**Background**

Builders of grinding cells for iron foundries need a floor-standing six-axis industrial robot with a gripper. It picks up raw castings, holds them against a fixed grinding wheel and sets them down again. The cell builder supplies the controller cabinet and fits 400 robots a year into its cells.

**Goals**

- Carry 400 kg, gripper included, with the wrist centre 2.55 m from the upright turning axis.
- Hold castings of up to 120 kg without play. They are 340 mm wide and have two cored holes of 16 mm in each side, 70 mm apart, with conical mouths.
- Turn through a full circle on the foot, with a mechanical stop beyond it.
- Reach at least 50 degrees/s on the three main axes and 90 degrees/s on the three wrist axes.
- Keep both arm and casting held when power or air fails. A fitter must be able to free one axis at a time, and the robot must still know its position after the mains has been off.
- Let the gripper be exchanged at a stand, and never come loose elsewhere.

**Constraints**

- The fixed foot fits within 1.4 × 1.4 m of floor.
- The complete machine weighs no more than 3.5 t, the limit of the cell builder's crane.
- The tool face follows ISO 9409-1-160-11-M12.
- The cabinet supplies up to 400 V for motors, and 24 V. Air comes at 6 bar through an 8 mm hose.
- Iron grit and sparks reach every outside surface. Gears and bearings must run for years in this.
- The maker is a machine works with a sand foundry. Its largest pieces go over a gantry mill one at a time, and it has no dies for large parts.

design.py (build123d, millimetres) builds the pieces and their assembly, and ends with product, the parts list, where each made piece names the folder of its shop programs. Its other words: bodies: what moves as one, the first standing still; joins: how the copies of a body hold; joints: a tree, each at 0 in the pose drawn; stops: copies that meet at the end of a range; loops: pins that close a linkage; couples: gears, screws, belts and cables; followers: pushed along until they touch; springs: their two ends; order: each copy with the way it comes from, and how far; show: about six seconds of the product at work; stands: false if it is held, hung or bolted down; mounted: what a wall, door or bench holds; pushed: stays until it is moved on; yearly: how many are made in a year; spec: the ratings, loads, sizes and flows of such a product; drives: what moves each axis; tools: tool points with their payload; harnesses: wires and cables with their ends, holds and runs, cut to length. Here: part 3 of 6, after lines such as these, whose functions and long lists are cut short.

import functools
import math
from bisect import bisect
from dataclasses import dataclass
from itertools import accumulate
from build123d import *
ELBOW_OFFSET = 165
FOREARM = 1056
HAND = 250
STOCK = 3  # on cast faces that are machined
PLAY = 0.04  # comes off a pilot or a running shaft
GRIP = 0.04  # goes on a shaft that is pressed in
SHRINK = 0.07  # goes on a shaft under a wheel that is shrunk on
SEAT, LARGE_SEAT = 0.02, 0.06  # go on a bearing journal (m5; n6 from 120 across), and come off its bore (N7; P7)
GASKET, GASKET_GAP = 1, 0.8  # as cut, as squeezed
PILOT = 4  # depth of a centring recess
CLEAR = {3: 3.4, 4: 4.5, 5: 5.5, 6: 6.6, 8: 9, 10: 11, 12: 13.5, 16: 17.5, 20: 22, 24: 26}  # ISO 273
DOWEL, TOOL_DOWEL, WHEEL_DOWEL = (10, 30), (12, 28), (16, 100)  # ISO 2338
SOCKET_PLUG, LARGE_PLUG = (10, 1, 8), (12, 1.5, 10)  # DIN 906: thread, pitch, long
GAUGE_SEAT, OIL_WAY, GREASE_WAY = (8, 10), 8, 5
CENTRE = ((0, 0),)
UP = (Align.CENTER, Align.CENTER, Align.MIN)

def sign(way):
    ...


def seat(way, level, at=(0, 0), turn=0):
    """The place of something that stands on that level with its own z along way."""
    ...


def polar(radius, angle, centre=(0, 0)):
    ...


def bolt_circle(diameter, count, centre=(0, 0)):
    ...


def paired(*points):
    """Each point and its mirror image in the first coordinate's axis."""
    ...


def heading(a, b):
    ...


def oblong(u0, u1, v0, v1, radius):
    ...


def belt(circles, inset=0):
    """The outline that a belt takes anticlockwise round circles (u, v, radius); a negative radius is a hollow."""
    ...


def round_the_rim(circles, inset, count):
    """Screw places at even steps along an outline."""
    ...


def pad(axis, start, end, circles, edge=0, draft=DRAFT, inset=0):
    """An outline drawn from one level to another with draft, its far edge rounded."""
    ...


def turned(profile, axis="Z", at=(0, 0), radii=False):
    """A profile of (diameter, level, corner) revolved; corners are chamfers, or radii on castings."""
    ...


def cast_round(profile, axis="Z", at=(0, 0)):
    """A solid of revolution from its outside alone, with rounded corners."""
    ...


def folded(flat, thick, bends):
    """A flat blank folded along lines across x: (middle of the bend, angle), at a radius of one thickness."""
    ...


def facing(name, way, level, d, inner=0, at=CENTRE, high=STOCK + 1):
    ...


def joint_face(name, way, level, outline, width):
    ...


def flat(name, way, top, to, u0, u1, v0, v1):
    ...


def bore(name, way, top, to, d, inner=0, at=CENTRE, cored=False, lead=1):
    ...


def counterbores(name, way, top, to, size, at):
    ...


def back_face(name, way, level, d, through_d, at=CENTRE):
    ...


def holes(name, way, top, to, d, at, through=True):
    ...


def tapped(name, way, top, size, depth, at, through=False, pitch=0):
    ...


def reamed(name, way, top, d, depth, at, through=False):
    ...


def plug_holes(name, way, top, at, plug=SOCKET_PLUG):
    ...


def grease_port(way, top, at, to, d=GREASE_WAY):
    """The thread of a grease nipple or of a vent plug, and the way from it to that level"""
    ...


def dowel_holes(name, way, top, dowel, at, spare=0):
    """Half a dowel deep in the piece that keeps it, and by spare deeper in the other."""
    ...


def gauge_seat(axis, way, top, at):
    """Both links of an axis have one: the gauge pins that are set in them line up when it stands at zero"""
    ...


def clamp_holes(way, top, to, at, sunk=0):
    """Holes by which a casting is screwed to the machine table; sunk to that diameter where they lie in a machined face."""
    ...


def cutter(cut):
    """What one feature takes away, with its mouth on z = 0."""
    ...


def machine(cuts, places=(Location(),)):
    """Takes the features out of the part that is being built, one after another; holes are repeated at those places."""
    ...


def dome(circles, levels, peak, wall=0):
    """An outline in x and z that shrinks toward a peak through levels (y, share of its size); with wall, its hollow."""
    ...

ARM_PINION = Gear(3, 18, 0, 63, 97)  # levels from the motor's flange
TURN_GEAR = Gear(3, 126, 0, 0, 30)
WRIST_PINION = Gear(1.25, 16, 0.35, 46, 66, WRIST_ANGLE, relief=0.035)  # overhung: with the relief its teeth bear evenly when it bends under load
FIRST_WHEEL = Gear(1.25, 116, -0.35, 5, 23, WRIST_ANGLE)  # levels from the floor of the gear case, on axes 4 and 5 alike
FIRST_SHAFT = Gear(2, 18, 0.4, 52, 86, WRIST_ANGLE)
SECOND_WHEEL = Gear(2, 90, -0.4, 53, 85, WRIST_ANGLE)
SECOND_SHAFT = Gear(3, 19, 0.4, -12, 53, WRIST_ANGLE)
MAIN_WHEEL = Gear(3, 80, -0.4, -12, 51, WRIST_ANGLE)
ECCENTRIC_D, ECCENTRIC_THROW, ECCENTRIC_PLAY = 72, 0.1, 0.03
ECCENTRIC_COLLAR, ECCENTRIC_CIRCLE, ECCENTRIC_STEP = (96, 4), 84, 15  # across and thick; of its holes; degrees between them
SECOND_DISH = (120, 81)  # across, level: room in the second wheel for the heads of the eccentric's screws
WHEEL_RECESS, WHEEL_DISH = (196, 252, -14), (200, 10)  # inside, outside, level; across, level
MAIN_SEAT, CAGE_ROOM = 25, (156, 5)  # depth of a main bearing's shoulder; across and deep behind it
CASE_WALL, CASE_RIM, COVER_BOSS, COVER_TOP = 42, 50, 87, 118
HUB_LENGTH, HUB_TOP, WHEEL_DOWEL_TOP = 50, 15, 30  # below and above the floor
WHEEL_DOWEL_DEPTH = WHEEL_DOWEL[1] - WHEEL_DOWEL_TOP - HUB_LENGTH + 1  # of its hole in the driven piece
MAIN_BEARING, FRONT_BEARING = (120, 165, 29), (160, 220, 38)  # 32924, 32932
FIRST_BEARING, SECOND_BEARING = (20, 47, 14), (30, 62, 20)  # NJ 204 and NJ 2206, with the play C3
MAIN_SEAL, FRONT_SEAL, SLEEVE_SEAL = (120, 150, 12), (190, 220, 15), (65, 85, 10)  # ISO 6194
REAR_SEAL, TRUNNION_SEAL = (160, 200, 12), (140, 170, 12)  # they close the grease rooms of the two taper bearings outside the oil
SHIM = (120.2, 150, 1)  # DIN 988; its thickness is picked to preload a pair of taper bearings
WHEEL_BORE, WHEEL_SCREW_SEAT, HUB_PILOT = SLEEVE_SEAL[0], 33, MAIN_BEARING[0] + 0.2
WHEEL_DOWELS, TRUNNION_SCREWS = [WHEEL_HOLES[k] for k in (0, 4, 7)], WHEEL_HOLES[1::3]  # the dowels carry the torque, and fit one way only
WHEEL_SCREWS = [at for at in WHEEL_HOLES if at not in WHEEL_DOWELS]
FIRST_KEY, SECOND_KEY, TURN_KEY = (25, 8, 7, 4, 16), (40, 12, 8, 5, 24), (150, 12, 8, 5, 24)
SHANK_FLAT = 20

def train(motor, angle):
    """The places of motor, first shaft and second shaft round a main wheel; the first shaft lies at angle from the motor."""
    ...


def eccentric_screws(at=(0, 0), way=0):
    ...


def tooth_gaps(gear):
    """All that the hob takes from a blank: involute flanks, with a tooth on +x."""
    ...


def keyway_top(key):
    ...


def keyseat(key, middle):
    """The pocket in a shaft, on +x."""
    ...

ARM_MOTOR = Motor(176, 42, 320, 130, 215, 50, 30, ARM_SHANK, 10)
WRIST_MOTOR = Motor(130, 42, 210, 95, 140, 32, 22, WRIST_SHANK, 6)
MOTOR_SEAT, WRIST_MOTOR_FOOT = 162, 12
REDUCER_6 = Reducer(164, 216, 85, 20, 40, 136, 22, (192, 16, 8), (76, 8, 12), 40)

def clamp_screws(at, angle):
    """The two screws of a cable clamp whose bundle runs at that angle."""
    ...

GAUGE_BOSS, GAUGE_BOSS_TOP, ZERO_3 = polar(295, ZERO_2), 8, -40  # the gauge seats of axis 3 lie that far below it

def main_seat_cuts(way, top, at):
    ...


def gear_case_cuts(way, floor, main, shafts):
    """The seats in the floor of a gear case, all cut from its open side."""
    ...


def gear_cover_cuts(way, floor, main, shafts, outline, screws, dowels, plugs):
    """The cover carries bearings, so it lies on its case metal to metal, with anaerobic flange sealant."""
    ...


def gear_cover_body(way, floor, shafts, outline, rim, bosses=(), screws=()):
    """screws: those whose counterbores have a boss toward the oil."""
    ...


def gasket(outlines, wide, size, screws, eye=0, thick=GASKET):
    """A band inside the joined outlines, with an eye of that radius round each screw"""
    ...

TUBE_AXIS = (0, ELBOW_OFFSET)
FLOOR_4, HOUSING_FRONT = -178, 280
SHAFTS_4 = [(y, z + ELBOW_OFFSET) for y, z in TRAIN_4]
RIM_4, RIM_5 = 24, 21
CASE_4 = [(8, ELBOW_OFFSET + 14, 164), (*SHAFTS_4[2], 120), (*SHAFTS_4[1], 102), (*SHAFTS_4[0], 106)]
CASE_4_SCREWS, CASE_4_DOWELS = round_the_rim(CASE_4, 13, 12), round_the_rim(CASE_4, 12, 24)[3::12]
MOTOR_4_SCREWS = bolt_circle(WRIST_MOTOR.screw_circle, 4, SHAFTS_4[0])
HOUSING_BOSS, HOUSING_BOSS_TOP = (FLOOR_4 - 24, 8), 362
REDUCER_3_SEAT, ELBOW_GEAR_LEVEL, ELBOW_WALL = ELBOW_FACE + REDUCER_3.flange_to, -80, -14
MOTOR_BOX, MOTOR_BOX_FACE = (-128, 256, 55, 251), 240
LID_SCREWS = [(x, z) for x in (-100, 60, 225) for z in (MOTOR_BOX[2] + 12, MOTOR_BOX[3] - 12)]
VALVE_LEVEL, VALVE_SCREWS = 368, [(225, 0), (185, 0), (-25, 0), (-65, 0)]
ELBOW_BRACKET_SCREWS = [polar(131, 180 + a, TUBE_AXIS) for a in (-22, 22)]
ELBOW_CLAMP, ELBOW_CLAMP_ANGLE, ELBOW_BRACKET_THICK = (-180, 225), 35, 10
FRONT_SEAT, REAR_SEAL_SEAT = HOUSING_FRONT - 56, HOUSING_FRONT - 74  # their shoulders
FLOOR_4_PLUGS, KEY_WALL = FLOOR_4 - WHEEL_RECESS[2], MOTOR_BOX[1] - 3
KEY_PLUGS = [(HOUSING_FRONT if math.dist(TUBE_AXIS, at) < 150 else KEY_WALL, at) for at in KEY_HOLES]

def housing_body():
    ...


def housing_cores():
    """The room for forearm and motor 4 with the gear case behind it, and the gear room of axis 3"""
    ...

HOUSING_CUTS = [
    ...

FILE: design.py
    joint_face("gear case face", "-X", FLOOR_4 - CASE_RIM, CASE_4, 30),
    *gear_case_cuts("-X", FLOOR_4, TUBE_AXIS, SHAFTS_4),
    tapped("gear cover screws", "-X", FLOOR_4 - CASE_RIM, 8, 18, CASE_4_SCREWS),
    dowel_holes("gear cover dowels", "-X", FLOOR_4 - CASE_RIM, DOWEL, CASE_4_DOWELS),
    counterbores("plug seats", "-X", FLOOR_4, FLOOR_4_PLUGS, 8, MOTOR_4_SCREWS),
    plug_holes("floor plugs", "-X", FLOOR_4_PLUGS, MOTOR_4_SCREWS),
    tapped("screws of motor 4", "-X", FLOOR_4_PLUGS + 11, 8, FLOOR_4 + CASE_WALL - FLOOR_4_PLUGS - 11, MOTOR_4_SCREWS, through=True),
    facing("plug seats", "+X", KEY_WALL, 26, at=[at for top, at in KEY_PLUGS if top == KEY_WALL], high=8),
    *[cut for top, at in KEY_PLUGS for cut in (plug_holes("key holes", "+X", top, [at], LARGE_PLUG),
                                               holes("key holes", "+X", top, top - (30 if top == KEY_WALL else 90), LARGE_PLUG[0] - LARGE_PLUG[1], [at]))],
    gauge_seat(3, "+X", 248, (REDUCER_3_SEAT + 20, ZERO_3)),
    gauge_seat(4, "+X", HOUSING_FRONT, polar(130, -90, TUBE_AXIS)),
    tapped("lifting eye", "+Z", HOUSING_BOSS_TOP, 12, 22, [HOUSING_BOSS]),
    tapped("valve plate screws", "+Z", VALVE_LEVEL, 10, 18, VALVE_SCREWS),
]


def make_arm_housing():
    with BuildPart() as housing:
        add(housing_body())
        add(housing_cores(), mode=Mode.SUBTRACT)
        machine(HOUSING_CUTS)
    return housing.part


LID_THICK, LID_BAND = 9, (-93, 5, 3)  # from, to, high
LID_CUTS = [joint_face("joint face", "-Y", MOTOR_BOX_FACE + GASKET_GAP, oblong(*MOTOR_BOX, 25), 26),
            holes("screws", "-Y", MOTOR_BOX_FACE, MOTOR_BOX_FACE + LID_THICK, CLEAR[6], LID_SCREWS)]


def lid_body():
    x0, x1, z0, z1 = MOTOR_BOX
    with BuildPart() as body:
        add(pad("Y", MOTOR_BOX_FACE - STOCK, MOTOR_BOX_FACE + LID_THICK, oblong(*MOTOR_BOX, 25), edge=5))
        add(pad("Y", MOTOR_BOX_FACE + 4, MOTOR_BOX_FACE + 18, oblong(20, x1 - 10, z0 + 20, z1 - 20, 20), edge=5, draft=20))
        add(pad("Y", MOTOR_BOX_FACE + 4, MOTOR_BOX_FACE + LID_THICK + LID_BAND[2], oblong(*LID_BAND[:2], z0 + 20, z1 - 20, 10), edge=2, draft=20))
        add(pad("Y", MOTOR_BOX_FACE - STOCK, MOTOR_BOX_FACE + 2, oblong(x0 + 22, x1 - 22, z0 + 22, z1 - 22, 14), draft=10), mode=Mode.SUBTRACT)
        add(pad("Y", MOTOR_BOX_FACE, MOTOR_BOX_FACE + 11, oblong(30, x1 - 25, z0 + 30, z1 - 30, 14), draft=20), mode=Mode.SUBTRACT)
    return body.part


def make_motor_lid():
    with BuildPart() as lid:
        add(lid_body())
        machine(LID_CUTS)
    return lid.part


def make_lid_gasket():
    return gasket([oblong(*MOTOR_BOX, 25)], 21, 6, LID_SCREWS)


COVER_4_REAR, CAP_DEPTH, CAP_INLET = FLOOR_4 - COVER_TOP, 88, 50
CAP_SEAT, CAP_CIRCLE = COVER_4_REAR + 2, 234
CAP_BOSS, CAP_HOLE = 114, 32  # with its split grommet out, the hole passes the plugs
CAP_GROMMET = [(21, -14, 2), (CAP_HOLE + 0.4, -14, 1), (CAP_HOLE + 0.4, 0), (40, 0), (40, 3, 1), (21, 3, 2)]
CAP_SCREWS = bolt_circle(CAP_CIRCLE, 4, TUBE_AXIS)
COVER_4_PLUGS = [(175, 170), (75, -35)]
LAMP_AT, LAMP_LEVEL = (-248, 8), 343
ANCHOR, ANCHOR_END, ANCHOR_BENDS = (125, 16, 3), 88, [(77, -90)]  # long in the flat, wide, thick; from axis 4 to its outer end
ANCHOR_HOLES = [(10, 0), (30, 0)]
ANCHOR_SCREWS = [(y, ELBOW_OFFSET + ANCHOR_END - x) for x, y in ANCHOR_HOLES]
COVER_4_CUTS = [
    *gear_cover_cuts("-X", FLOOR_4, TUBE_AXIS, SHAFTS_4, CASE_4, CASE_4_SCREWS, CASE_4_DOWELS, COVER_4_PLUGS),
    facing("cap seat", "-X", CAP_SEAT, 256, at=[TUBE_AXIS]),
    bore("seal seat", "-X", CAP_SEAT, CAP_SEAT + SLEEVE_SEAL[2], SLEEVE_SEAL[1], at=[TUBE_AXIS]),
    bore("sleeve hole", "-X", CAP_SEAT + SLEEVE_SEAL[2], FLOOR_4 - COVER_BOSS + 1, 72, at=[TUBE_AXIS], lead=0),
    tapped("cap screws", "-X", CAP_SEAT, 6, 13, CAP_SCREWS),
    tapped("anchor screws", "-X", CAP_SEAT, 6, 13, ANCHOR_SCREWS),
    tapped("lamp stud", "+Z", LAMP_LEVEL, 10, 14, [LAMP_AT]),
]


def cover_4_body():
    return gear_cover_body("-X", FLOOR_4, SHAFTS_4, CASE_4, RIM_4, [(*TUBE_AXIS, 54), *[(*at, 13) for at in CAP_SCREWS + ANCHOR_SCREWS]])


def make_rear_gear_cover():
    with BuildPart() as cover:
        add(cover_4_body())
        machine(COVER_4_CUTS)
    return cover.part


def anchor_blank():
    with BuildSketch() as blank:
        add(belt(oblong(0, ANCHOR[0], -ANCHOR[1] / 2, ANCHOR[1] / 2, 4)))
        with Locations(*ANCHOR_HOLES):
            Circle(CLEAR[6] / 2, mode=Mode.SUBTRACT)
    return blank.sketch


def make_cable_anchor():
    """Its tongue reaches into the cable sleeve and holds the end of the stretch that axis 4 twists"""
    legs = folded(anchor_blank(), ANCHOR[2], ANCHOR_BENDS)
    with BuildPart() as anchor:
        add(legs)
    return anchor.part


CABLE_CAP = [(0, CAP_DEPTH - 7), (194, CAP_DEPTH - 7, 14), (202, -STOCK), (252, -STOCK), (250, 9, 2), (216, 9, 2), (208, CAP_DEPTH, 20), (0, CAP_DEPTH)]
CABLE_CAP_CUTS = [facing("joint face", "-Z", GASKET_GAP, 258, 196), holes("screws", "-Z", 0, 9, CLEAR[6], bolt_circle(CAP_CIRCLE, 4)),
                  holes("cable inlet", "+Y", CAP_BOSS, 95, CAP_HOLE, [(0, CAP_INLET)])]


def cable_cap_body():
    with BuildPart() as cap:
        add(pad("Z", 5, CAP_INLET + 25, oblong(-26, 26, 86, CAP_BOSS, 6), edge=3))
        Cylinder(101.5, CAP_DEPTH, align=UP, mode=Mode.SUBTRACT)
        add(turned(CABLE_CAP, radii=True))
    return cap.part


def make_cable_cap():
    with BuildPart() as cap:
        add(cable_cap_body())
        machine(CABLE_CAP_CUTS)
    return cap.part


def make_cap_gasket():
    return gasket([[(0, 0, 125)]], 24, 6, bolt_circle(CAP_CIRCLE, 4))


ELBOW_BRACKET_CUTS = [holes("housing screws", "+Z", ELBOW_BRACKET_THICK, 0, CLEAR[10], ELBOW_BRACKET_SCREWS),
                      tapped("clamp screws", "+Z", ELBOW_BRACKET_THICK, 8, ELBOW_BRACKET_THICK, clamp_screws(ELBOW_CLAMP, ELBOW_CLAMP_ANGLE), through=True)]


def elbow_bracket_blank():
    return belt([(-120, 114, 16), (-120, 226, 16), (-190, 262, 10), (-214, 246, 10)])


def make_elbow_bracket():
    with BuildPart() as bracket:
        extrude(elbow_bracket_blank(), ELBOW_BRACKET_THICK)
        machine(ELBOW_BRACKET_CUTS)
    return bracket.part


VALVE_PLATE, VALVE_THICK = (-95, 665, 80), 5  # rear, front, half width to the bends
VALVE_SKIRT = (100, 600, 42)
VALVE_BLOCK, REGULATOR_AT, POST_AT = (310, 520, 56, 92), (588, 0), (262, 30)  # rear, front, half width, high
VALVE_BLOCK_SCREWS = paired((VALVE_BLOCK[0] + 10, 44), (VALVE_BLOCK[1] - 10, 44))
REGULATOR_D, REGULATOR_HOLES = 86, paired((0, 24))
REGULATOR_SCREWS = [(REGULATOR_AT[0], y) for x, y in REGULATOR_HOLES]
HOSE_OUTLET, AIR_PORT, VALVE_SOCKET, FITTING = (495, 55), (0, 16), (335, -20), 14
VALVE_CLIP, SHORT_POST_AT = (-45, 56), (60, 40)
VALVE_BENDS = [(-VALVE_PLATE[2], -90), (VALVE_PLATE[2], -90)]
VALVE_BEND = math.pi / 2 * 1.38 * VALVE_THICK
VALVE_PLATE_LEVEL = Pos(VALVE_BEND / 2 - VALVE_PLATE[2], 0, -VALVE_THICK) * Rot(0, -90, 0) * Pos(VALVE_PLATE[2] + VALVE_BEND / 2, 0, VALVE_THICK)
SKIRT_FACE, HOSE_CLAMP = VALVE_BEND / 2 - VALVE_PLATE[2] - 2 * VALVE_THICK, (525, -27)
VALVE_PLATE_CUTS = [tapped("cable clip screw", "+Z", VALVE_THICK, 6, VALVE_THICK, [(VALVE_CLIP[1], -VALVE_CLIP[0])], through=True),
                    tapped("hose clamp screws", "-X", SKIRT_FACE, 8, VALVE_THICK, [(-x, z) for x, z in clamp_screws(HOSE_CLAMP, 90)], through=True)]


def valve_plate_blank():
    """x runs across the arm, y toward its rear."""
    rear, front, half = VALVE_PLATE
    start, end, skirt = VALVE_SKIRT
    side = [(half - 12, -front), (half - 12, -end), (half + 24, -end), (half + skirt, 40 - end), (half + skirt, -start), (half - 12, -start), (half - 12, -rear)]
    with BuildSketch() as blank:
        Polygon(*side, *[(-u, v) for u, v in reversed(side)], align=None)
        for d, places in ((CLEAR[10], [*VALVE_SCREWS, POST_AT, SHORT_POST_AT]), (CLEAR[8], VALVE_BLOCK_SCREWS + REGULATOR_SCREWS)):
            with Locations(*[(y, -x) for x, y in places]):
                Circle(d / 2, mode=Mode.SUBTRACT)
    return blank.sketch


def make_valve_plate():
    legs = folded(valve_plate_blank(), VALVE_THICK, VALVE_BENDS)
    with BuildPart() as plate:
        add([VALVE_PLATE_LEVEL * leg for leg in legs])
        machine(VALVE_PLATE_CUTS)
    return plate.part


HOSE_POST, SHORT_POST = (38, 190), (20, 70)  # across, high


def post_profile(d, high):
    return [(0, 0), (d, 0, 1), (d, high, 1), (0, high)]


def post_cuts(high):
    return [tapped("foot screw", "-Z", 0, 10, 20, CENTRE), tapped("clip screw", "+Z", high, 6, 14, CENTRE)]


def make_post(d, high):
    with BuildPart() as post:
        add(turned(post_profile(d, high)))
        machine(post_cuts(high))
    return post.part


# ---------------------------------------------------------------- forearm tube: z along axis 4
TUBE_END, WRIST_JOINT, TUBE_FLANGE = FLOOR_4 + HUB_LENGTH, 630, (224, 25)
FRONT_SHOULDER, WRIST_PILOT = FRONT_SEAT + FRONT_BEARING[2], 170
WRIST_CIRCLE = 196
WRIST_SCREWS, WRIST_DOWEL = bolt_circle(WRIST_CIRCLE, 10), (-WRIST_CIRCLE / 2, 0)
TUBE_WAIST = [(176, 330), (168, 450), (172, WRIST_JOINT - TUBE_FLANGE[1] - STOCK)]
TUBE_HOLLOW = [(136, WRIST_JOINT + 60), (136, 270), (104, 200), (104, TUBE_END + 41), (WHEEL_BORE, TUBE_END + 41), (WHEEL_BORE, TUBE_END - 60)]
TUBE_REAR = [(HUB_PILOT, TUBE_END), (HUB_PILOT, TUBE_END - PILOT, 0.5), (140, TUBE_END - PILOT, 1), (140, REAR_SEAL_SEAT - 16),
             (FRONT_BEARING[0] + LARGE_SEAT, REAR_SEAL_SEAT + 2), (FRONT_BEARING[0] + LARGE_SEAT, FRONT_SHOULDER), (FRONT_SEAL[0] - 8, FRONT_SHOULDER),
             (FRONT_SEAL[0], FRONT_SHOULDER + 4), (FRONT_SEAL[0], HOUSING_FRONT + 14)]
TUBE_FRONT = [(176, TUBE_WAIST[-1][1]), (176, WRIST_JOINT - TUBE_FLANGE[1]), (TUBE_FLANGE[0], WRIST_JOINT - TUBE_FLANGE[1]),
              (TUBE_FLANGE[0], WRIST_JOINT, 1), (WRIST_PILOT - PLAY, WRIST_JOINT), (WRIST_PILOT - PLAY, WRIST_JOINT + PILOT, 1)]
TUBE = [(WHEEL_BORE, TUBE_END), *TUBE_REAR, *TUBE_WAIST, *TUBE_FRONT, (136, WRIST_JOINT + PILOT), *TUBE_HOLLOW[1:-1]]
TUBE_CUTS = [tapped("wheel screws", "-Z", TUBE_END, 12, 29, [(u, -v) for u, v in WHEEL_SCREWS]),
             reamed("wheel dowels", "-Z", TUBE_END, WHEEL_DOWEL[0], WHEEL_DOWEL_DEPTH, [(u, -v) for u, v in WHEEL_DOWELS]),
             holes("wrist screws", "+Z", WRIST_JOINT, WRIST_JOINT - TUBE_FLANGE[1], CLEAR[12], WRIST_SCREWS),
             dowel_holes("wrist dowel", "+Z", WRIST_JOINT, DOWEL, [WRIST_DOWEL]),
             gauge_seat(4, "-Y", -TUBE_WAIST[0][0] / 2, (0, TUBE_WAIST[0][1] + 10))]


def make_forearm_tube():
    with BuildPart() as tube:
        add(turned(TUBE))
        machine(TUBE_CUTS)
    return tube.part


# ---------------------------------------------------------------- wrist: origin on axis 5
FORK_REAR, FORK_GAP, FLOOR_5 = WRIST_JOINT - FOREARM, 112, -154
TRAIN_5 = train((-284, 4), 27)
EGG = [(70, 0, 108), (0, 0, 148), (-137, 0, 161), (-320, 44, 66), (-320, -44, 66), (-137, 0, 161), (0, 0, 148)]
EGG_TAPER = [(0, -4.5), (55, -2.5), (110, 3.5), (-FLOOR_5 + STOCK, 12)]  # y, inset
CASE_5_SCREWS, CASE_5_DOWELS = round_the_rim(EGG, 12, 14), round_the_rim(EGG, 11, 28)[5::14]
NECK = [(224, FORK_REAR - STOCK), (228, -392), (242, -388, 3), (242, -372, 3), (236, -368), (250, -330), (276, -260), (296, -190)]
SWING_R, DAMPER_WALL, FORK_REST = 195, -165, 175
DAMPERS_5 = [(0, 138), (0, -138)]
DOME = [(70, 0, 96), (0, 0, 136), (-137, 0, 148), (-205, 0, 116), (-137, 0, 148), (0, 0, 136)]
DOME_LEVELS = [(-FLOOR_5 - STOCK, 1), (172, 0.975), (194, 0.91), (213, 0.8), (226, 0.66)]
DOME_DISC, DOME_RING, DOME_TOP, DOME_WALL = 176, 120, 229, 9
DOME_TAIL = [(-215, 0, 104), (-320, 44, 54), (-320, -44, 54)]
DOME_SCREWS, DOME_SCREW_SEAT = paired((-90, 125), (-228, 108), (94, 75)), 170
FORK_CLIP, MOTOR_ROOM = (-175, 24), 76
FORK_WALL, FORK_PLUGS = TRAIN_5[0][0] + MOTOR_ROOM, paired((0, 35))  # clamping holes, plugged afterwards
CHEEK_HOLES = paired((134, 30), (-100, 95))  # clamping holes, plugged afterwards
CHEEK_PLUGS = (("-Y", FLOOR_5), ("+Y", -FLOOR_5 - 9))
TILT_SIDE = -FLOOR_5 - HUB_LENGTH
SEAL_CARRIER_TOP, SEAL_CARRIER_SCREWS = 18, bolt_circle(188, 4)
TRUNNION_NIPPLE, TRUNNION_VENT = ("-Z", -143, (0, 126)), ("+X", 172.5, (126, 0))  # side, level, place


def fork_body():
    with BuildPart() as body:
        add(pad("Y", 0, FLOOR_5 - CASE_RIM - STOCK, EGG, draft=1.2, inset=EGG_TAPER[0][1]))
        add(Solid.make_loft([Plane.XZ.offset(-y) * belt(EGG, inset).outer_wire() for y, inset in EGG_TAPER]))
        add(cast_round(NECK, "X").rotate(Axis.X, 45))
    return body.part


def fork_core():
    """The gap of the fork; and, the motor pocket, the cable way and the gear case."""
    (x, z), shoulder = TRAIN_5[0], STOCK - FLOOR_5 - MAIN_SEAT
    with BuildPart() as core:
        add(pad("Y", -FORK_GAP, FORK_GAP, [(0, 0, SWING_R)], draft=0))
        add(pad("Y", -FORK_GAP, FORK_GAP, oblong(DAMPER_WALL, 220, -210, 210, 10), draft=0))
        add(cast_round([(159, FLOOR_5 - 5), (159, -shoulder), (144, -shoulder), (144, shoulder), (159, shoulder), (159, -FLOOR_5 + STOCK), (153, 200)], "Y"))
        add(pad("Y", FLOOR_5, FLOOR_5 - CASE_RIM - STOCK, EGG, draft=0, inset=RIM_5))
        add(pad("Y", FLOOR_5 + CASE_WALL + STOCK, -FLOOR_5 + STOCK, oblong(x - MOTOR_ROOM, FORK_WALL, z - MOTOR_ROOM, z + MOTOR_ROOM, 28), draft=0))
        add(pad("X", FORK_REAR - 70, x - 60, [(0, 0, 66)], draft=0))
        add(pad("Z", -20, 20, [(FORK_REAR + 10, 30, 36), (x - 50, 30, 30), (x - 74, 92, 26)], draft=0))
    return core.part


FORK_CUTS = [
    clamp_holes("+Y", -FLOOR_5 + STOCK, FORK_GAP, CHEEK_HOLES, sunk=16),
    clamp_holes("+Y", -FORK_GAP, FLOOR_5, CHEEK_HOLES),
    *[plug_holes("floor plugs", way, top, CHEEK_HOLES) for way, top in CHEEK_PLUGS],
    tapped("wall plugs", "-X", FORK_WALL, LARGE_PLUG[0], 18, FORK_PLUGS, through=True, pitch=LARGE_PLUG[1]),
    joint_face("gear case face", "-Y", FLOOR_5 - CASE_RIM, EGG, 27),
    flat("resting face", "-Y", FLOOR_5 - CASE_RIM - STOCK, 1 - FORK_GAP, FORK_REST, FORK_REST + 22, -48, 48),
    *gear_case_cuts("-Y", FLOOR_5, (0, 0), TRAIN_5),
    tapped("gear cover screws", "-Y", FLOOR_5 - CASE_RIM, 8, 18, CASE_5_SCREWS),
    dowel_holes("gear cover dowels", "-Y", FLOOR_5 - CASE_RIM, DOWEL, CASE_5_DOWELS),
    tapped("screws of motor 5", "+Y", FLOOR_5 + CASE_WALL, 8, 16, bolt_circle(WRIST_MOTOR.screw_circle, 4, TRAIN_5[0])),
    flat("cover seat", "+Y", -FLOOR_5 + STOCK + 1, -FLOOR_5, -390, 180, -160, 160),
    *main_seat_cuts("+Y", -FLOOR_5, (0, 0)),
    tapped("seal carrier screws", "+Y", -FLOOR_5, 6, 14, SEAL_CARRIER_SCREWS),
    *[cut for port in (TRUNNION_NIPPLE, TRUNNION_VENT) for cut in grease_port(*port, sign(port[0]) * (CAGE_ROOM[0] - 1) / 2, OIL_WAY)],
    tapped("cover screws", "+Y", -FLOOR_5, 8, 17, DOME_SCREWS),
    tapped("cable clip screw", "+Y", -FLOOR_5, 6, 14, [FORK_CLIP]),
    facing("rear face", "-X", FORK_REAR, 232, 120, high=6),
    bore("forearm pilot", "-X", FORK_REAR, FORK_REAR + PILOT + 1, WRIST_PILOT, 120),
    tapped("forearm screws", "-X", FORK_REAR, 12, 28, WRIST_SCREWS),
    dowel_holes("forearm dowel", "-X", FORK_REAR, DOWEL, [WRIST_DOWEL], spare=1),
    gauge_seat(5, "+Z", 144, (0, FORK_GAP + 12)),
    tapped("damper screws", "+X", DAMPER_WALL, 8, 16, DAMPERS_5),
]


def make_wrist_fork():
    with BuildPart() as fork:
        add(fork_body())
        add(fork_core(), mode=Mode.SUBTRACT)
        machine(FORK_CUTS)
    return fork.part


COVER_5_PLUGS = [(-60, 100), (-60, -100)]
COVER_5_CUTS = gear_cover_cuts("-Y", FLOOR_5, (0, 0), TRAIN_5, EGG, CASE_5_SCREWS, CASE_5_DOWELS, COVER_5_PLUGS)


def cover_5_body():
    return gear_cover_body("-Y", FLOOR_5, TRAIN_5, EGG, RIM_5, screws=CASE_5_SCREWS)


def make_wrist_gear_cover():
    with BuildPart() as cover:
        add(cover_5_body())
        machine(COVER_5_CUTS)
    return cover.part


DOME_CUTS = [flat("joint face", "-Y", -FLOOR_5 - STOCK - 1, GASKET_GAP - FLOOR_5, -390, 180, -160, 160),
             counterbores("screw seats", "+Y", 222, DOME_SCREW_SEAT, 8, DOME_SCREWS),
             holes("screws", "+Y", DOME_SCREW_SEAT, -FLOOR_5, CLEAR[8], DOME_SCREWS)]


def dome_body():
    start = DOME_LEVELS[0][0]
    with BuildPart() as hollow:
        add(dome(DOME, [(start - 2, 1), *DOME_LEVELS[1:]], 0, DOME_WALL))
        add(pad("Y", start - 1, 196 - 7, DOME_TAIL, edge=18, draft=5, inset=DOME_WALL))
        add([pad("Y", start - 5, DOME_TOP, [(*at, 12)], draft=0) for at in DOME_SCREWS], mode=Mode.SUBTRACT)
    with BuildPart() as body:
        add(dome(DOME, DOME_LEVELS, 0))
        add(pad("Y", start, 196, DOME_TAIL, edge=26, draft=5))
        add(pad("Y", DOME_TOP - 6, DOME_TOP, [(0, 0, DOME_DISC / 2)], edge=2, draft=10))
        add(turned([(DOME_RING - 8, DOME_TOP), (DOME_RING - 4, DOME_TOP - 2), (DOME_RING + 4, DOME_TOP - 2), (DOME_RING + 8, DOME_TOP)], "Y"), mode=Mode.SUBTRACT)
        add(pad("Y", 193, 199, [(-290, 0, 42)], edge=2, draft=10))
        add(hollow.part, mode=Mode.SUBTRACT)
    return body.part


def make_wrist_cover():
    with BuildPart() as cover:
        add(dome_body())
        machine(DOME_CUTS)
    return cover.part


def make_wrist_gasket():
    return gasket([DOME, DOME_TAIL], DOME_WALL, 8, DOME_SCREWS, eye=13)


OUTPUT_6, MOTOR_6_LEVEL, TILT_REAR = HAND - 30, 108, -75
TILT_FRONT = OUTPUT_6 - REDUCER_6.flange_to
TILT_BARREL = [(206, TILT_REAR - STOCK), (206, 140), (REDUCER_6.flange, 150), (REDUCER_6.flange, TILT_FRONT + STOCK)]
TILT_CAP_SCREWS = paired((20, 89), (-20, 89))
MOTOR_6_SCREWS = bolt_circle(WRIST_MOTOR.screw_circle, 4)
TILT_LUG = (14, 122, 138)  # half thickness, levels of its two holes
POCKET_6 = OUTPUT_6 - REDUCER_6.high - 2
TILT_PLUGS = [(way, sign(way) * TILT_BARREL[0][0] / 2, (POCKET_6 - 10, 0)) for way in ("+Z", "-Z")]  # fill and drain gearbox 6


def tilt_body():
    with BuildPart() as body:
        add(cast_round(TILT_BARREL, "X").rotate(Axis.X, 90))
        for side in (1, -1):
            add(pad("Y", side * 50, side * (TILT_SIDE + PILOT + STOCK), [(0, 0, 72)]))
            for z in (1, -1):
                add(pad("Y", 0, side * TILT_LUG[0], [(0, z * 100, TILT_LUG[0] + 1), (0, z * TILT_LUG[2], TILT_LUG[0] + 1)], draft=3))
    return body.part

def tilt_core():
    """The room for motor 6 with the cable channel beside it"""
    with BuildPart() as core:
        add(pad("X", TILT_REAR - 60, MOTOR_6_LEVEL - STOCK, oblong(-72, 72, -76, 76, 40), draft=0))
        add(pad("X", TILT_REAR - 60, 30, oblong(40, 90, -20, 20, 10), draft=0))
        add(cast_round([(WRIST_MOTOR.spigot - 6, 90), (WRIST_MOTOR.spigot - 6, POCKET_6 + STOCK), (REDUCER_6.body - 6, POCKET_6 + STOCK),
                        (REDUCER_6.body - 6, TILT_FRONT + 60)], "X"))
    return core.part


TILT_CUTS = [
    clamp_holes("+X", TILT_LUG[0] + 1, -TILT_LUG[0] - 1, paired((0, TILT_LUG[1]))),
    clamp_holes("+Y", TILT_LUG[0], -TILT_LUG[0], paired((0, TILT_LUG[2]))),
    facing("front face", "+X", TILT_FRONT, 222, 150),
    bore("pilot of reducer 6", "+X", TILT_FRONT, POCKET_6, REDUCER_6.body, 84, cored=True),
    bore("motor spigot", "+X", POCKET_6, MOTOR_6_LEVEL - 4, WRIST_MOTOR.spigot, 84, cored=True),
    back_face("motor seat", "+X", MOTOR_6_LEVEL, MOTOR_SEAT, WRIST_MOTOR.spigot),
    tapped("screws of motor 6", "-X", MOTOR_6_LEVEL, 8, 16, MOTOR_6_SCREWS),
    tapped("case screws of reducer 6", "+X", TILT_FRONT, 8, 23, bolt_circle(*REDUCER_6.case_screws[:2])),
    facing("rear face", "-X", TILT_REAR, 212, 136),
    tapped("cap screws", "-X", TILT_REAR, 6, 14, TILT_CAP_SCREWS),
    *[cut for way, screws in (("-Y", WHEEL_SCREWS), ("+Y", TRUNNION_SCREWS))
      for cut in (facing("side face", way, sign(way) * (TILT_SIDE + PILOT), 148, 110),
                  bore("hub pilot", way, sign(way) * (TILT_SIDE + PILOT + STOCK), sign(way) * TILT_SIDE, HUB_PILOT, lead=0),
                  tapped("hub screws", way, sign(way) * TILT_SIDE, 12, 34, screws, through=True))],
    bore("cable hole", "+Y", TILT_SIDE, 70, WHEEL_BORE),
    reamed("wheel dowels", "-Y", -TILT_SIDE, WHEEL_DOWEL[0], WHEEL_DOWEL_DEPTH, WHEEL_DOWELS),
    *[cut for way, top, at in TILT_PLUGS for cut in (plug_holes("oil plug", way, top, [at]),
                                                     holes("oil way", way, top, sign(way) * (WRIST_MOTOR.spigot / 2 - 2), OIL_WAY, [at]))],
    gauge_seat(5, "+Z", 71, (0, TILT_SIDE - 12)),
    gauge_seat(6, "+Z", REDUCER_6.flange / 2, (TILT_FRONT - 15, 0)),
]


def make_tilt_housing():
    with BuildPart() as housing:
        add(tilt_body())
        add(tilt_core(), mode=Mode.SUBTRACT)
        machine(TILT_CUTS)
    return housing.part


TILT_CAP = [(0, 98), (84, 98, 50), (186, 58, 40), (192, -STOCK), (206, -STOCK), (200, 62, 46), (88, 105, 56), (0, 105)]
TILT_CAP_CUTS = [facing("joint face", "-Z", GASKET_GAP, 212, 150),
                 *[flat("screw seat", "+Z", 90, 9, -30, 30, *sorted((side * 81, side * 116))) for side in (1, -1)],
                 holes("screws", "+Z", 9, 0, CLEAR[6], TILT_CAP_SCREWS)]


def tilt_cap_body():
    with BuildPart() as body:
        for side in (1, -1):
            add(pad("Z", 95, -STOCK, oblong(-39, 39, *sorted((side * 72, side * 116)), 15)))
        add(cast_round([(198, -STOCK), (193, 60, 43), (86, 101)]), mode=Mode.INTERSECT)
        add(turned(TILT_CAP, radii=True))
    return body.part


def make_tilt_cap():
    with BuildPart() as cap:
        add(tilt_cap_body())
        machine(TILT_CAP_CUTS)
    return cap.part


def make_tilt_gasket():
    return gasket([[(0, 0, TILT_BARREL[0][0] / 2)]], 11, 6, TILT_CAP_SCREWS, eye=8)


# ISO 9409-1-160-11-M12; z = 0 is the tool face
TOOL_FLANGE = [(0, -30), (REDUCER_6.carrier, -30), (REDUCER_6.carrier, -30 - PILOT, 0.5), (200, -30 - PILOT, 3), (200, 0, 1), (100, 0, 1), (100, -20), (0, -20)]
TOOL_HOLES = [polar(80, 30 * k) for k in range(12)]
TOOL_FLANGE_CUTS = [holes("carrier screws", "+Z", -20, -30, CLEAR[12], bolt_circle(*REDUCER_6.output_screws[:2])),
                    tapped("tool screws", "+Z", 0, 12, 22, TOOL_HOLES[1:]), dowel_holes("dowel", "+Z", 0, TOOL_DOWEL, TOOL_HOLES[:1]),
                    gauge_seat(6, "+Y", 100, (0, -24))]


def make_tool_flange():
    with BuildPart() as flange:
        add(turned(TOOL_FLANGE))
        machine(TOOL_FLANGE_CUTS)
    return flange.part


# ---------------------------------------------------------------- wheels, shafts and pinions
SHIM_LEVEL = MAIN_BEARING[2] - MAIN_SEAT
HUB_SEAT, HUB_FLANGE, HUB_SHOULDER = MAIN_BEARING[0] + LARGE_SEAT, 136, SHIM_LEVEL + SHIM[2]
HUB, TRUNNION = ([(WHEEL_BORE, -HUB_LENGTH, 2), (HUB_SEAT, -HUB_LENGTH, 1), (HUB_SEAT, HUB_SHOULDER), (flange, HUB_SHOULDER), (flange, HUB_TOP, 1),
                  (WHEEL_BORE, HUB_TOP, 3)] for flange in (HUB_FLANGE + SEAT, TRUNNION_SEAL[0]))
SEAL_CARRIER = [(MAIN_BEARING[1] + PLAY, 0, 1), (202, 0, 1), (202, SEAL_CARRIER_TOP, 1), (TRUNNION_SEAL[1], SEAL_CARRIER_TOP, 1),
                (TRUNNION_SEAL[1], SEAL_CARRIER_TOP - TRUNNION_SEAL[2]), (MAIN_BEARING[1] + PLAY, SEAL_CARRIER_TOP - TRUNNION_SEAL[2])]
SEAL_CARRIER_CUTS = [holes("screws", "+Z", SEAL_CARRIER_TOP, 0, CLEAR[6], SEAL_CARRIER_SCREWS)]
TRUNNION_CUTS = [holes("screws", "+Z", HUB_TOP, -HUB_LENGTH, CLEAR[12], TRUNNION_SCREWS)]
WHEEL_HUB_CUTS = [reamed("dowels", "+Z", HUB_TOP, WHEEL_DOWEL[0], HUB_TOP + HUB_LENGTH, WHEEL_DOWELS, through=True),
                  holes("screws", "+Z", HUB_TOP, -HUB_LENGTH, CLEAR[12], WHEEL_SCREWS)]
MAIN_WHEEL_BLANK = [(WHEEL_BORE, HUB_TOP, 1), (HUB_FLANGE, HUB_TOP), (HUB_FLANGE, WHEEL_DISH[1], 0.5), (*WHEEL_DISH, 3), (WHEEL_DISH[0], MAIN_WHEEL.z0, 1),
                    (MAIN_WHEEL.tip, MAIN_WHEEL.z0), (MAIN_WHEEL.tip, MAIN_WHEEL.z1), (WHEEL_BORE, MAIN_WHEEL.z1, 1)]
MAIN_WHEEL_CUTS = [reamed("dowels", "-Z", HUB_TOP, WHEEL_DOWEL[0], WHEEL_DOWEL_TOP - HUB_TOP, WHEEL_DOWELS),
                   counterbores("screw seats", "+Z", MAIN_WHEEL.z1, WHEEL_SCREW_SEAT, 12, WHEEL_SCREWS),
                   holes("screws", "+Z", WHEEL_SCREW_SEAT, HUB_TOP, CLEAR[12], WHEEL_SCREWS),
                   clamp_holes("+Z", MAIN_WHEEL.z1, WHEEL_DISH[1], bolt_circle(170, 4))]
SLEEVE_END = COVER_TOP - 3
CABLE_SLEEVE = [(57, 17, 1.5), (WHEEL_BORE + GRIP, 17, 1), (WHEEL_BORE + GRIP, SLEEVE_END, 1), (57, SLEEVE_END, 1.5)]
ECCENTRIC_LONG = SECOND_BEARING[2] - 0.5
ECCENTRIC = [(0, 0), (ECCENTRIC_COLLAR[0], 0, 0.5), (*ECCENTRIC_COLLAR, 0.5), (ECCENTRIC_D - ECCENTRIC_PLAY, ECCENTRIC_COLLAR[1]),
             (ECCENTRIC_D - ECCENTRIC_PLAY, ECCENTRIC_LONG, 0.5), (0, ECCENTRIC_LONG)]
ECCENTRIC_CUTS = [holes("bearing seat", "+Z", ECCENTRIC_LONG, 0, SECOND_BEARING[1] - SEAT, [(ECCENTRIC_THROW, 0)]),
                  holes("setting holes", "-Z", 0, ECCENTRIC_COLLAR[1], CLEAR[5], [at for k in range(-4, 5) for at in eccentric_screws(way=k * ECCENTRIC_STEP)]),
                  tapped("jack screws", "-Z", 0, 5, ECCENTRIC_COLLAR[1], eccentric_screws(way=90), through=True),
                  holes("mark", "-Z", 0, ECCENTRIC_COLLAR[1], 2, eccentric_screws(way=5 * ECCENTRIC_STEP)[:1])]


def wheel_blank(gear, key):
    return [(key[0], gear.z0, 0.5), (gear.tip, gear.z0), (gear.tip, gear.z1), (key[0], gear.z1, 0.5)]


def pinion_blank(gear, motor, neck):
    d, flat_at, end = motor.shank
    return [(0, end), (d + SEAT, end, 1), (d + SEAT, motor.nose + 1), (neck, motor.nose + 1), (neck, gear.z0), (gear.tip, gear.z0), (gear.tip, gear.z1), (0, gear.z1)]


def pinion_cuts(motor, top, sunk=0):
    """For the screw that draws a pinion to the floor of the motor's hollow shaft."""
    return [counterbores("screw seat", "+Z", top, top - sunk, motor.screw, CENTRE)] * bool(sunk) + [
        holes("centre screw", "+Z", top, motor.shank[2], CLEAR[motor.screw], CENTRE)]


def shaft_blank(bearing, floor, steps):
    d, wide = bearing[0] + SEAT, bearing[2]
    return [(0, floor - wide), (d, floor - wide, 1), (d, floor), *steps, (d, COVER_BOSS), (d, COVER_BOSS + wide, 1), (0, COVER_BOSS + wide)]


ARM_PINION_BLANK, WRIST_PINION_BLANK = pinion_blank(ARM_PINION, ARM_MOTOR, 42), pinion_blank(WRIST_PINION, WRIST_MOTOR, 17.6)
ARM_PINION_CUTS, WRIST_PINION_CUTS = pinion_cuts(ARM_MOTOR, ARM_PINION.z1, 11), pinion_cuts(WRIST_MOTOR, WRIST_PINION.z1)
FIRST_SHAFT_BLANK = shaft_blank(FIRST_BEARING, 0, [
    (FIRST_KEY[0] + GRIP, 0, 0.5), (FIRST_KEY[0] + GRIP, FIRST_WHEEL.z1), (30, FIRST_WHEEL.z1), (30, FIRST_SHAFT.z0),
    (FIRST_SHAFT.tip, FIRST_SHAFT.z0), (FIRST_SHAFT.tip, FIRST_SHAFT.z1), (26, FIRST_SHAFT.z1), (26, COVER_BOSS)])
SECOND_SHAFT_BLANK = shaft_blank(SECOND_BEARING, WHEEL_RECESS[2], [
    (38, WHEEL_RECESS[2]), (38, SECOND_SHAFT.z0), (SECOND_SHAFT.tip, SECOND_SHAFT.z0), (SECOND_SHAFT.tip, SECOND_SHAFT.z1),
    (SECOND_KEY[0] + SHRINK, SECOND_SHAFT.z1), (SECOND_KEY[0] + SHRINK, COVER_BOSS, 0.5)])
SECOND_WHEEL_BLANK = [*wheel_blank(SECOND_WHEEL, SECOND_KEY)[:-1], (SECOND_DISH[0], SECOND_WHEEL.z1, 0.5), (*SECOND_DISH, 1), (SECOND_KEY[0], SECOND_DISH[1], 0.5)]
SECOND_KEY_LEVEL = (SECOND_WHEEL.z0 + SECOND_DISH[1]) / 2
TURN_GEAR_CUTS = [clamp_holes("+Z", TURN_GEAR.z1, 0, bolt_circle(270, 4))]


def middle(gear):
    return (gear.z0 + gear.z1) / 2


def make_wheel(gear, key, cuts=(), blank=None):
    with BuildPart() as wheel:
        add(turned(blank or wheel_blank(gear, key)))
        with Locations((0, 0, middle(gear))):
            Box(keyway_top(key), key[1], gear.z1 - gear.z0, align=(Align.MIN, Align.CENTER, Align.CENTER), mode=Mode.SUBTRACT)
        machine(cuts)
        add(tooth_gaps(gear), mode=Mode.SUBTRACT, clean=False)
    return wheel.part


def make_wheel_hub():
    """Carries the main bearing inside the wheel's dish; its joint with the wheel has flange sealant."""
    with BuildPart() as hub:
        add(turned(HUB))
        machine(WHEEL_HUB_CUTS)
    return hub.part


def make_main_wheel():
    with BuildPart() as wheel:
        add(turned(MAIN_WHEEL_BLANK))
        machine(MAIN_WHEEL_CUTS)
        add(tooth_gaps(MAIN_WHEEL), mode=Mode.SUBTRACT, clean=False)
    return wheel.part


def make_pinion_shaft(blank, gear, key, key_level):
    with BuildPart() as shaft:
        add(turned(blank))
        add([tooth_gaps(gear), keyseat(key, key_level)], mode=Mode.SUBTRACT)
    return shaft.part


def shank_flat(motor):
    """What is milled off a shank so that the motor's hollow shaft drives it."""
    d, flat_at, end = motor.shank
    return Solid.make_box(d, 2 * d, SHANK_FLAT + 1, Plane((flat_at, -d, end - 1)))


def make_pinion(blank, cuts, gear, motor):
    with BuildPart() as pinion:
        add(turned(blank))
        machine(cuts)
        add([tooth_gaps(gear), shank_flat(motor)], mode=Mode.SUBTRACT)
    return pinion.part


def make_eccentric():
    """Carries a bearing of the second shaft and turns freely in its seat. Both are screwed down with their marks alike; one hole on is 0.025 of backlash."""
    with BuildPart() as sleeve:
        add(turned(ECCENTRIC))
        machine(ECCENTRIC_CUTS)
    return sleeve.part


def make_trunnion():
    with BuildPart() as trunnion:
        add(turned(TRUNNION))
        machine(TRUNNION_CUTS)
    return trunnion.part


def make_seal_carrier():
    """Centred on the outer ring of the trunnion's bearing, with flange sealant under it"""
    with BuildPart() as carrier:
        add(turned(SEAL_CARRIER))
        machine(SEAL_CARRIER_CUTS)
    return carrier.part


def make_cable_sleeve():
    with BuildPart() as sleeve:
        add(turned(CABLE_SLEEVE))
    return sleeve.part


# ---------------------------------------------------------------- gripper: x from the tool face, z toward the work
CHANGER = (240, 56, 104)  # across, end of the master, end of the tool plate
RISER = (300, 230, 60)
BOX_START, BOX_LONG, BOX_HALF, BOX_FACE = CHANGER[2] + RISER[2], 770, 395, 138
BOX_BACK, BOX_WALL, BOX_LID, BOX_SHEET = (-175, -21), 12, 15, 3
BOX_END, BOX_INSIDE = BOX_START + BOX_LONG, BOX_HALF - BOX_WALL
BOX_SLANT = math.degrees(math.atan2(BOX_BACK[1] - BOX_BACK[0], BOX_LONG))
BACK_SCREWS = (60, 280, 500, 720)  # down the slanted edge
RISER_SCREWS = bolt_circle(190, 6)
JAW_X, JAW_THICK, WORK_HALF = 430, 100, 170
JAW_STROKE, JAW_RESERVE = 32, 8  # of the cylinders' 40 mm: to open, and left over when a casting is clamped
# Each jaw's own frame: x from its middle, y outward from the middle of the casting
JAW_LEVEL, JAW_FACE, JAW_BACK = BOX_FACE - 1, WORK_HALF + JAW_RESERVE, 240
RAIL, RAIL_X, RAIL_SCREW_SEAT = (28, 176, 376, 26), 98, 14  # wide, from y, to y, high
RAIL_HOLES = [(0, RAIL[1] + 20 + 80 * k) for k in range(3)]
RUNNER, RUNNER_HOLES = (60, 190, 310, 42), [(x, y) for x in (20, -20) for y in (220, 280)]
RAIL_SCREWS, RUNNER_SCREWS = ([(side * RAIL_X + x, y) for side in (1, -1) for x, y in places] for places in (RAIL_HOLES, RUNNER_HOLES))
CARRIAGE_THICK = 30
ROD_LEVEL, JAW_FOOT = RUNNER[3] + CARRIAGE_THICK / 2, RUNNER[3] + CARRIAGE_THICK
CYLINDER, CYLINDER_SCREW_SEAT = (124, 274, 382, 108), 19
CYLINDER_SCREWS = [(side * 51, y) for side in (1, -1) for y in (290, 366)]
JAW = [(JAW_BACK, JAW_FOOT), (JAW_BACK, 120), (252, 153), (242, 253), (198, 293), (JAW_FACE, 283), (JAW_FACE, JAW_FOOT)]
JAW_SCREWS, ROD_SCREW_SEAT = [(side * 32, y) for side in (1, -1) for y in (JAW_FACE + 17, JAW_BACK - 17)], JAW_FACE + 14
# Conical pins seat in the casting's cored holes and carry it without play
JAW_PINS, JAW_PIN_SHANK, JAW_CONE = (178, 248), (20, 30), (28, 16, 34)  # cone: across at foot and tip, long
JAW_PIN = [(0, -JAW_PIN_SHANK[1]), (JAW_PIN_SHANK[0] + GRIP, -JAW_PIN_SHANK[1], 1.5), (JAW_PIN_SHANK[0] + GRIP, 0), (JAW_CONE[0], 0), (JAW_CONE[0], 4),
           JAW_CONE[1:], (0, JAW_CONE[2])]
# Behind the face plate, a rocker and two links tie the jaws together, so that they always close on the middle
LINK_BUSH, CIRCLIP, CIRCLIP_GROOVE = (20, 23, 15), (19, 1.2), 1.3  # ISO 3547; DIN 471: bore and thickness, width of its groove
ROCKER_ARM, LINK_LONG, LINK_R, POST_D, POST_Y = 54, 221, 18, 24, 209
LINK_LEVEL, ROCKER_LEVEL, PLATE_BACK = -32, -48, BOX_FACE - BOX_WALL - JAW_LEVEL  # their far faces
PIVOT_FLANGE, PIVOT_SCREWS = (62, 10), bolt_circle(46, 4)
POST_AT_JAW, POST_REACH = (ROCKER_ARM, POST_Y), math.hypot(ROCKER_ARM, POST_Y)
ROCKER_TURN = heading((0, 0), POST_AT_JAW) - math.degrees(math.acos((ROCKER_ARM ** 2 + POST_REACH ** 2 - LINK_LONG ** 2) / (2 * ROCKER_ARM * POST_REACH)))
POST_SLOT = (ROCKER_ARM - 13, ROCKER_ARM + 13, POST_Y - JAW_RESERVE - 14, POST_Y + JAW_STROKE + 14)
LIFTING_EYES = paired((240, 255))
FACE_HOLES = paired((222, 125), (228, 350), (710, 345), (900, 100))
SEAT_WALL = BOX_WALL + JAW_LEVEL - BOX_FACE
FACE_PLATE_CUTS = [tapped("lifting eyes", "+Z", BOX_WALL, 12, BOX_WALL, LIFTING_EYES, through=True),
                   clamp_holes("+Z", BOX_WALL, 0, paired((JAW_X - 160, 140), (JAW_X + 160, 140), (JAW_X + 160, 340))),
                   *[flat("jaw seat", "+Z", BOX_WALL, SEAT_WALL, JAW_X - 120, JAW_X + 120, *sorted((side * (RAIL[1] - 8), side * (BOX_INSIDE + 11))))
                     for side in (1, -1)],
                   *[tapped(f"{name} screws", "+Z", SEAT_WALL, size, SEAT_WALL, paired(*[(JAW_X + x, y) for x, y in places]), through=True)
                     for name, size, places in (("cylinder", 10, CYLINDER_SCREWS), ("rail", 8, RAIL_SCREWS))],
                   reamed("pivot seat", "+Z", BOX_WALL, LINK_BUSH[0], BOX_WALL, [(JAW_X, 0)], through=True),
                   tapped("pivot screws", "+Z", BOX_WALL, 8, BOX_WALL, [(JAW_X + x, y) for x, y in PIVOT_SCREWS], through=True)]


# The rotary union of the tool changer takes air and sensor lines across axis 6; a stay under the case screws keeps it from turning
UNION, UNION_BLOCK, UNION_PORT = (220, 246, 13), (-162, -116, -34, 34), -10  # bore, across, half length; its port block; level of the port
STAY_THICK, UNION_SCREWS = 6, paired((-146, 22))
STAY_FACE = OUTPUT_6 - REDUCER_6.flange_from + STAY_THICK
UNION_SCREW_SEAT = STAY_FACE + 14
STAY_CUTS = [tapped("union screws", "+Z", STAY_THICK, 6, STAY_THICK, UNION_SCREWS, through=True)]


def stay_blank():
    with BuildSketch() as blank:
        add(belt([(0, 0, REDUCER_6.flange / 2), *[(*at, 14) for at in sorted(UNION_SCREWS, reverse=True)]]))
        Circle(REDUCER_6.body / 2 + 2, mode=Mode.SUBTRACT)
        with Locations(*bolt_circle(*REDUCER_6.case_screws[:2])):
            Circle(CLEAR[8] / 2, mode=Mode.SUBTRACT)
    return blank.sketch


def make_union_stay():
    blank = stay_blank()
    with BuildPart() as stay:
        extrude(blank, STAY_THICK)
        machine(STAY_CUTS)
    return stay.part


def make_riser_block():
    with BuildPart() as block:
        extrude(riser_blank(), RISER[2])
        machine(RISER_CUTS)
    return block.part


def riser_blank():
    return belt(oblong(-RISER[0] / 2, RISER[0] / 2, -RISER[1] / 2, RISER[1] / 2, 6)) - belt([(0, 0, 65)])


RISER_CUTS = [holes("screws", "+Z", RISER[2], 0, CLEAR[12], RISER_SCREWS)]


BOX_TOP_CUTS = [holes("screws", "+Z", BOX_LID, 0, CLEAR[12], RISER_SCREWS)]


def box_top_blank():
    with BuildSketch() as blank:
        with Locations((0, BOX_FACE)):
            Rectangle(2 * BOX_INSIDE, BOX_FACE - BOX_BACK[0] - 4, align=(Align.CENTER, Align.MAX))
    return blank.sketch


def make_box_top():
    blank = box_top_blank()
    with BuildPart() as plate:
        extrude(blank, BOX_LID)
        machine(BOX_TOP_CUTS)
    return plate.part


def make_box_bottom():
    with BuildPart() as plate:
        with BuildSketch():
            with Locations((0, BOX_FACE - BOX_WALL)):
                Rectangle(2 * BOX_INSIDE, BOX_FACE - BOX_WALL - BOX_BACK[1] - 1, align=(Align.CENTER, Align.MAX))
        extrude(amount=BOX_WALL)
    return plate.part


def box_side_blank():
    return Face(Wire.make_polygon([(BOX_START, BOX_BACK[0]), (BOX_END, BOX_BACK[1]), (BOX_END, BOX_FACE), (BOX_START, BOX_FACE)]))


SLANTED_EDGE = Pos(BOX_START, BOX_BACK[0]) * Rot(0, 0, BOX_SLANT)
BACK_HOLE = tapped("back sheet screws", "-Y", 0, 6, 16, [(s, BOX_WALL / 2) for s in BACK_SCREWS])


def make_box_side():
    with BuildPart() as plate:
        extrude(box_side_blank(), BOX_WALL)
        add([SLANTED_EDGE * seat("-Y", 0, at) * cutter(BACK_HOLE) for at in BACK_HOLE.at], mode=Mode.SUBTRACT)
    return plate.part


def face_plate_blank():
    with BuildSketch() as blank:
        with Locations((BOX_END, 0)):
            Rectangle(BOX_LONG - BOX_LID, 2 * BOX_INSIDE, align=(Align.MAX, Align.CENTER))
        with Locations(*FACE_HOLES):
            Circle(12, mode=Mode.SUBTRACT)
        with Locations((JAW_X, 0)), PolarLocations(0, 2):
            add(belt(oblong(*POST_SLOT, 10)), mode=Mode.SUBTRACT)
    return blank.sketch


def make_face_plate():
    blank = face_plate_blank()
    with BuildPart() as plate:
        extrude(blank, BOX_WALL)
        machine(FACE_PLATE_CUTS)
    return plate.part


BACK_SHEET_SCREWS = paired(*[(s, BOX_HALF - BOX_WALL / 2) for s in BACK_SCREWS])


def make_back_sheet():
    """Behind the gripper"""
    with BuildPart() as sheet:
        with BuildSketch():
            add(belt(oblong(0, 784, -BOX_HALF - 2, BOX_HALF + 2, 4)))
            with Locations(*BACK_SHEET_SCREWS):
                Circle(CLEAR[6] / 2, mode=Mode.SUBTRACT)
        extrude(amount=BOX_SHEET)
    return sheet.part


CARRIAGE_CUTS = [holes("runner screws", "+Z", JAW_FOOT, RUNNER[3], CLEAR[8], RUNNER_SCREWS),
                 holes("jaw screws", "+Z", JAW_FOOT, RUNNER[3], CLEAR[12], JAW_SCREWS),
                 reamed("post", "+Z", JAW_FOOT, LINK_BUSH[0], CARRIAGE_THICK, [POST_AT_JAW], through=True),
                 counterbores("rod screw seat", "-Y", JAW_FACE, ROD_SCREW_SEAT, 12, [(0, ROD_LEVEL)]),
                 holes("rod screw", "-Y", ROD_SCREW_SEAT, JAW_BACK, CLEAR[12], [(0, ROD_LEVEL)])]


def carriage_blank():
    inside, outside = CYLINDER[0] / 2 + 4, RAIL_X + RUNNER[0] / 2
    side = [(outside, JAW_FACE), (outside, RUNNER[2]), (inside, RUNNER[2]), (inside, JAW_BACK)]
    with BuildSketch() as blank:
        Polygon(*side, *[(-x, y) for x, y in reversed(side)], align=None)
        fillet(blank.vertices(), 4)
    return blank.sketch


def make_jaw_carriage():
    """Passes the jaw's moment and the casting's weight to the rails, so that the cylinder only pushes"""
    blank = Pos(0, 0, RUNNER[3]) * carriage_blank()
    with BuildPart() as carriage:
        extrude(blank, CARRIAGE_THICK)
        machine(CARRIAGE_CUTS)
    return carriage.part


def pin_end(level):
    """The journal for a bush whose far face is on that level, with the groove of its circlip."""
    d, groove = LINK_BUSH[0] - PLAY, level - CIRCLIP_GROOVE
    return [(0, groove - 2.5), (d, groove - 2.5, 0.5), (d, groove), (CIRCLIP[0], groove), (CIRCLIP[0], level), (d, level), (d, level + LINK_BUSH[2] + 0.2)]


JAW_POST = [*pin_end(LINK_LEVEL), (POST_D, pin_end(LINK_LEVEL)[-1][1]), (POST_D, RUNNER[3]), (LINK_BUSH[0] + GRIP, RUNNER[3]),
            (LINK_BUSH[0] + GRIP, JAW_FOOT - 1, 1), (0, JAW_FOOT - 1)]
ROCKER_PIN = [*pin_end(ROCKER_LEVEL), (POST_D, pin_end(ROCKER_LEVEL)[-1][1]), (POST_D, LINK_LEVEL), (LINK_BUSH[0] + GRIP, LINK_LEVEL),
              (LINK_BUSH[0] + GRIP, LINK_LEVEL + LINK_BUSH[2], 1), (0, LINK_LEVEL + LINK_BUSH[2])]
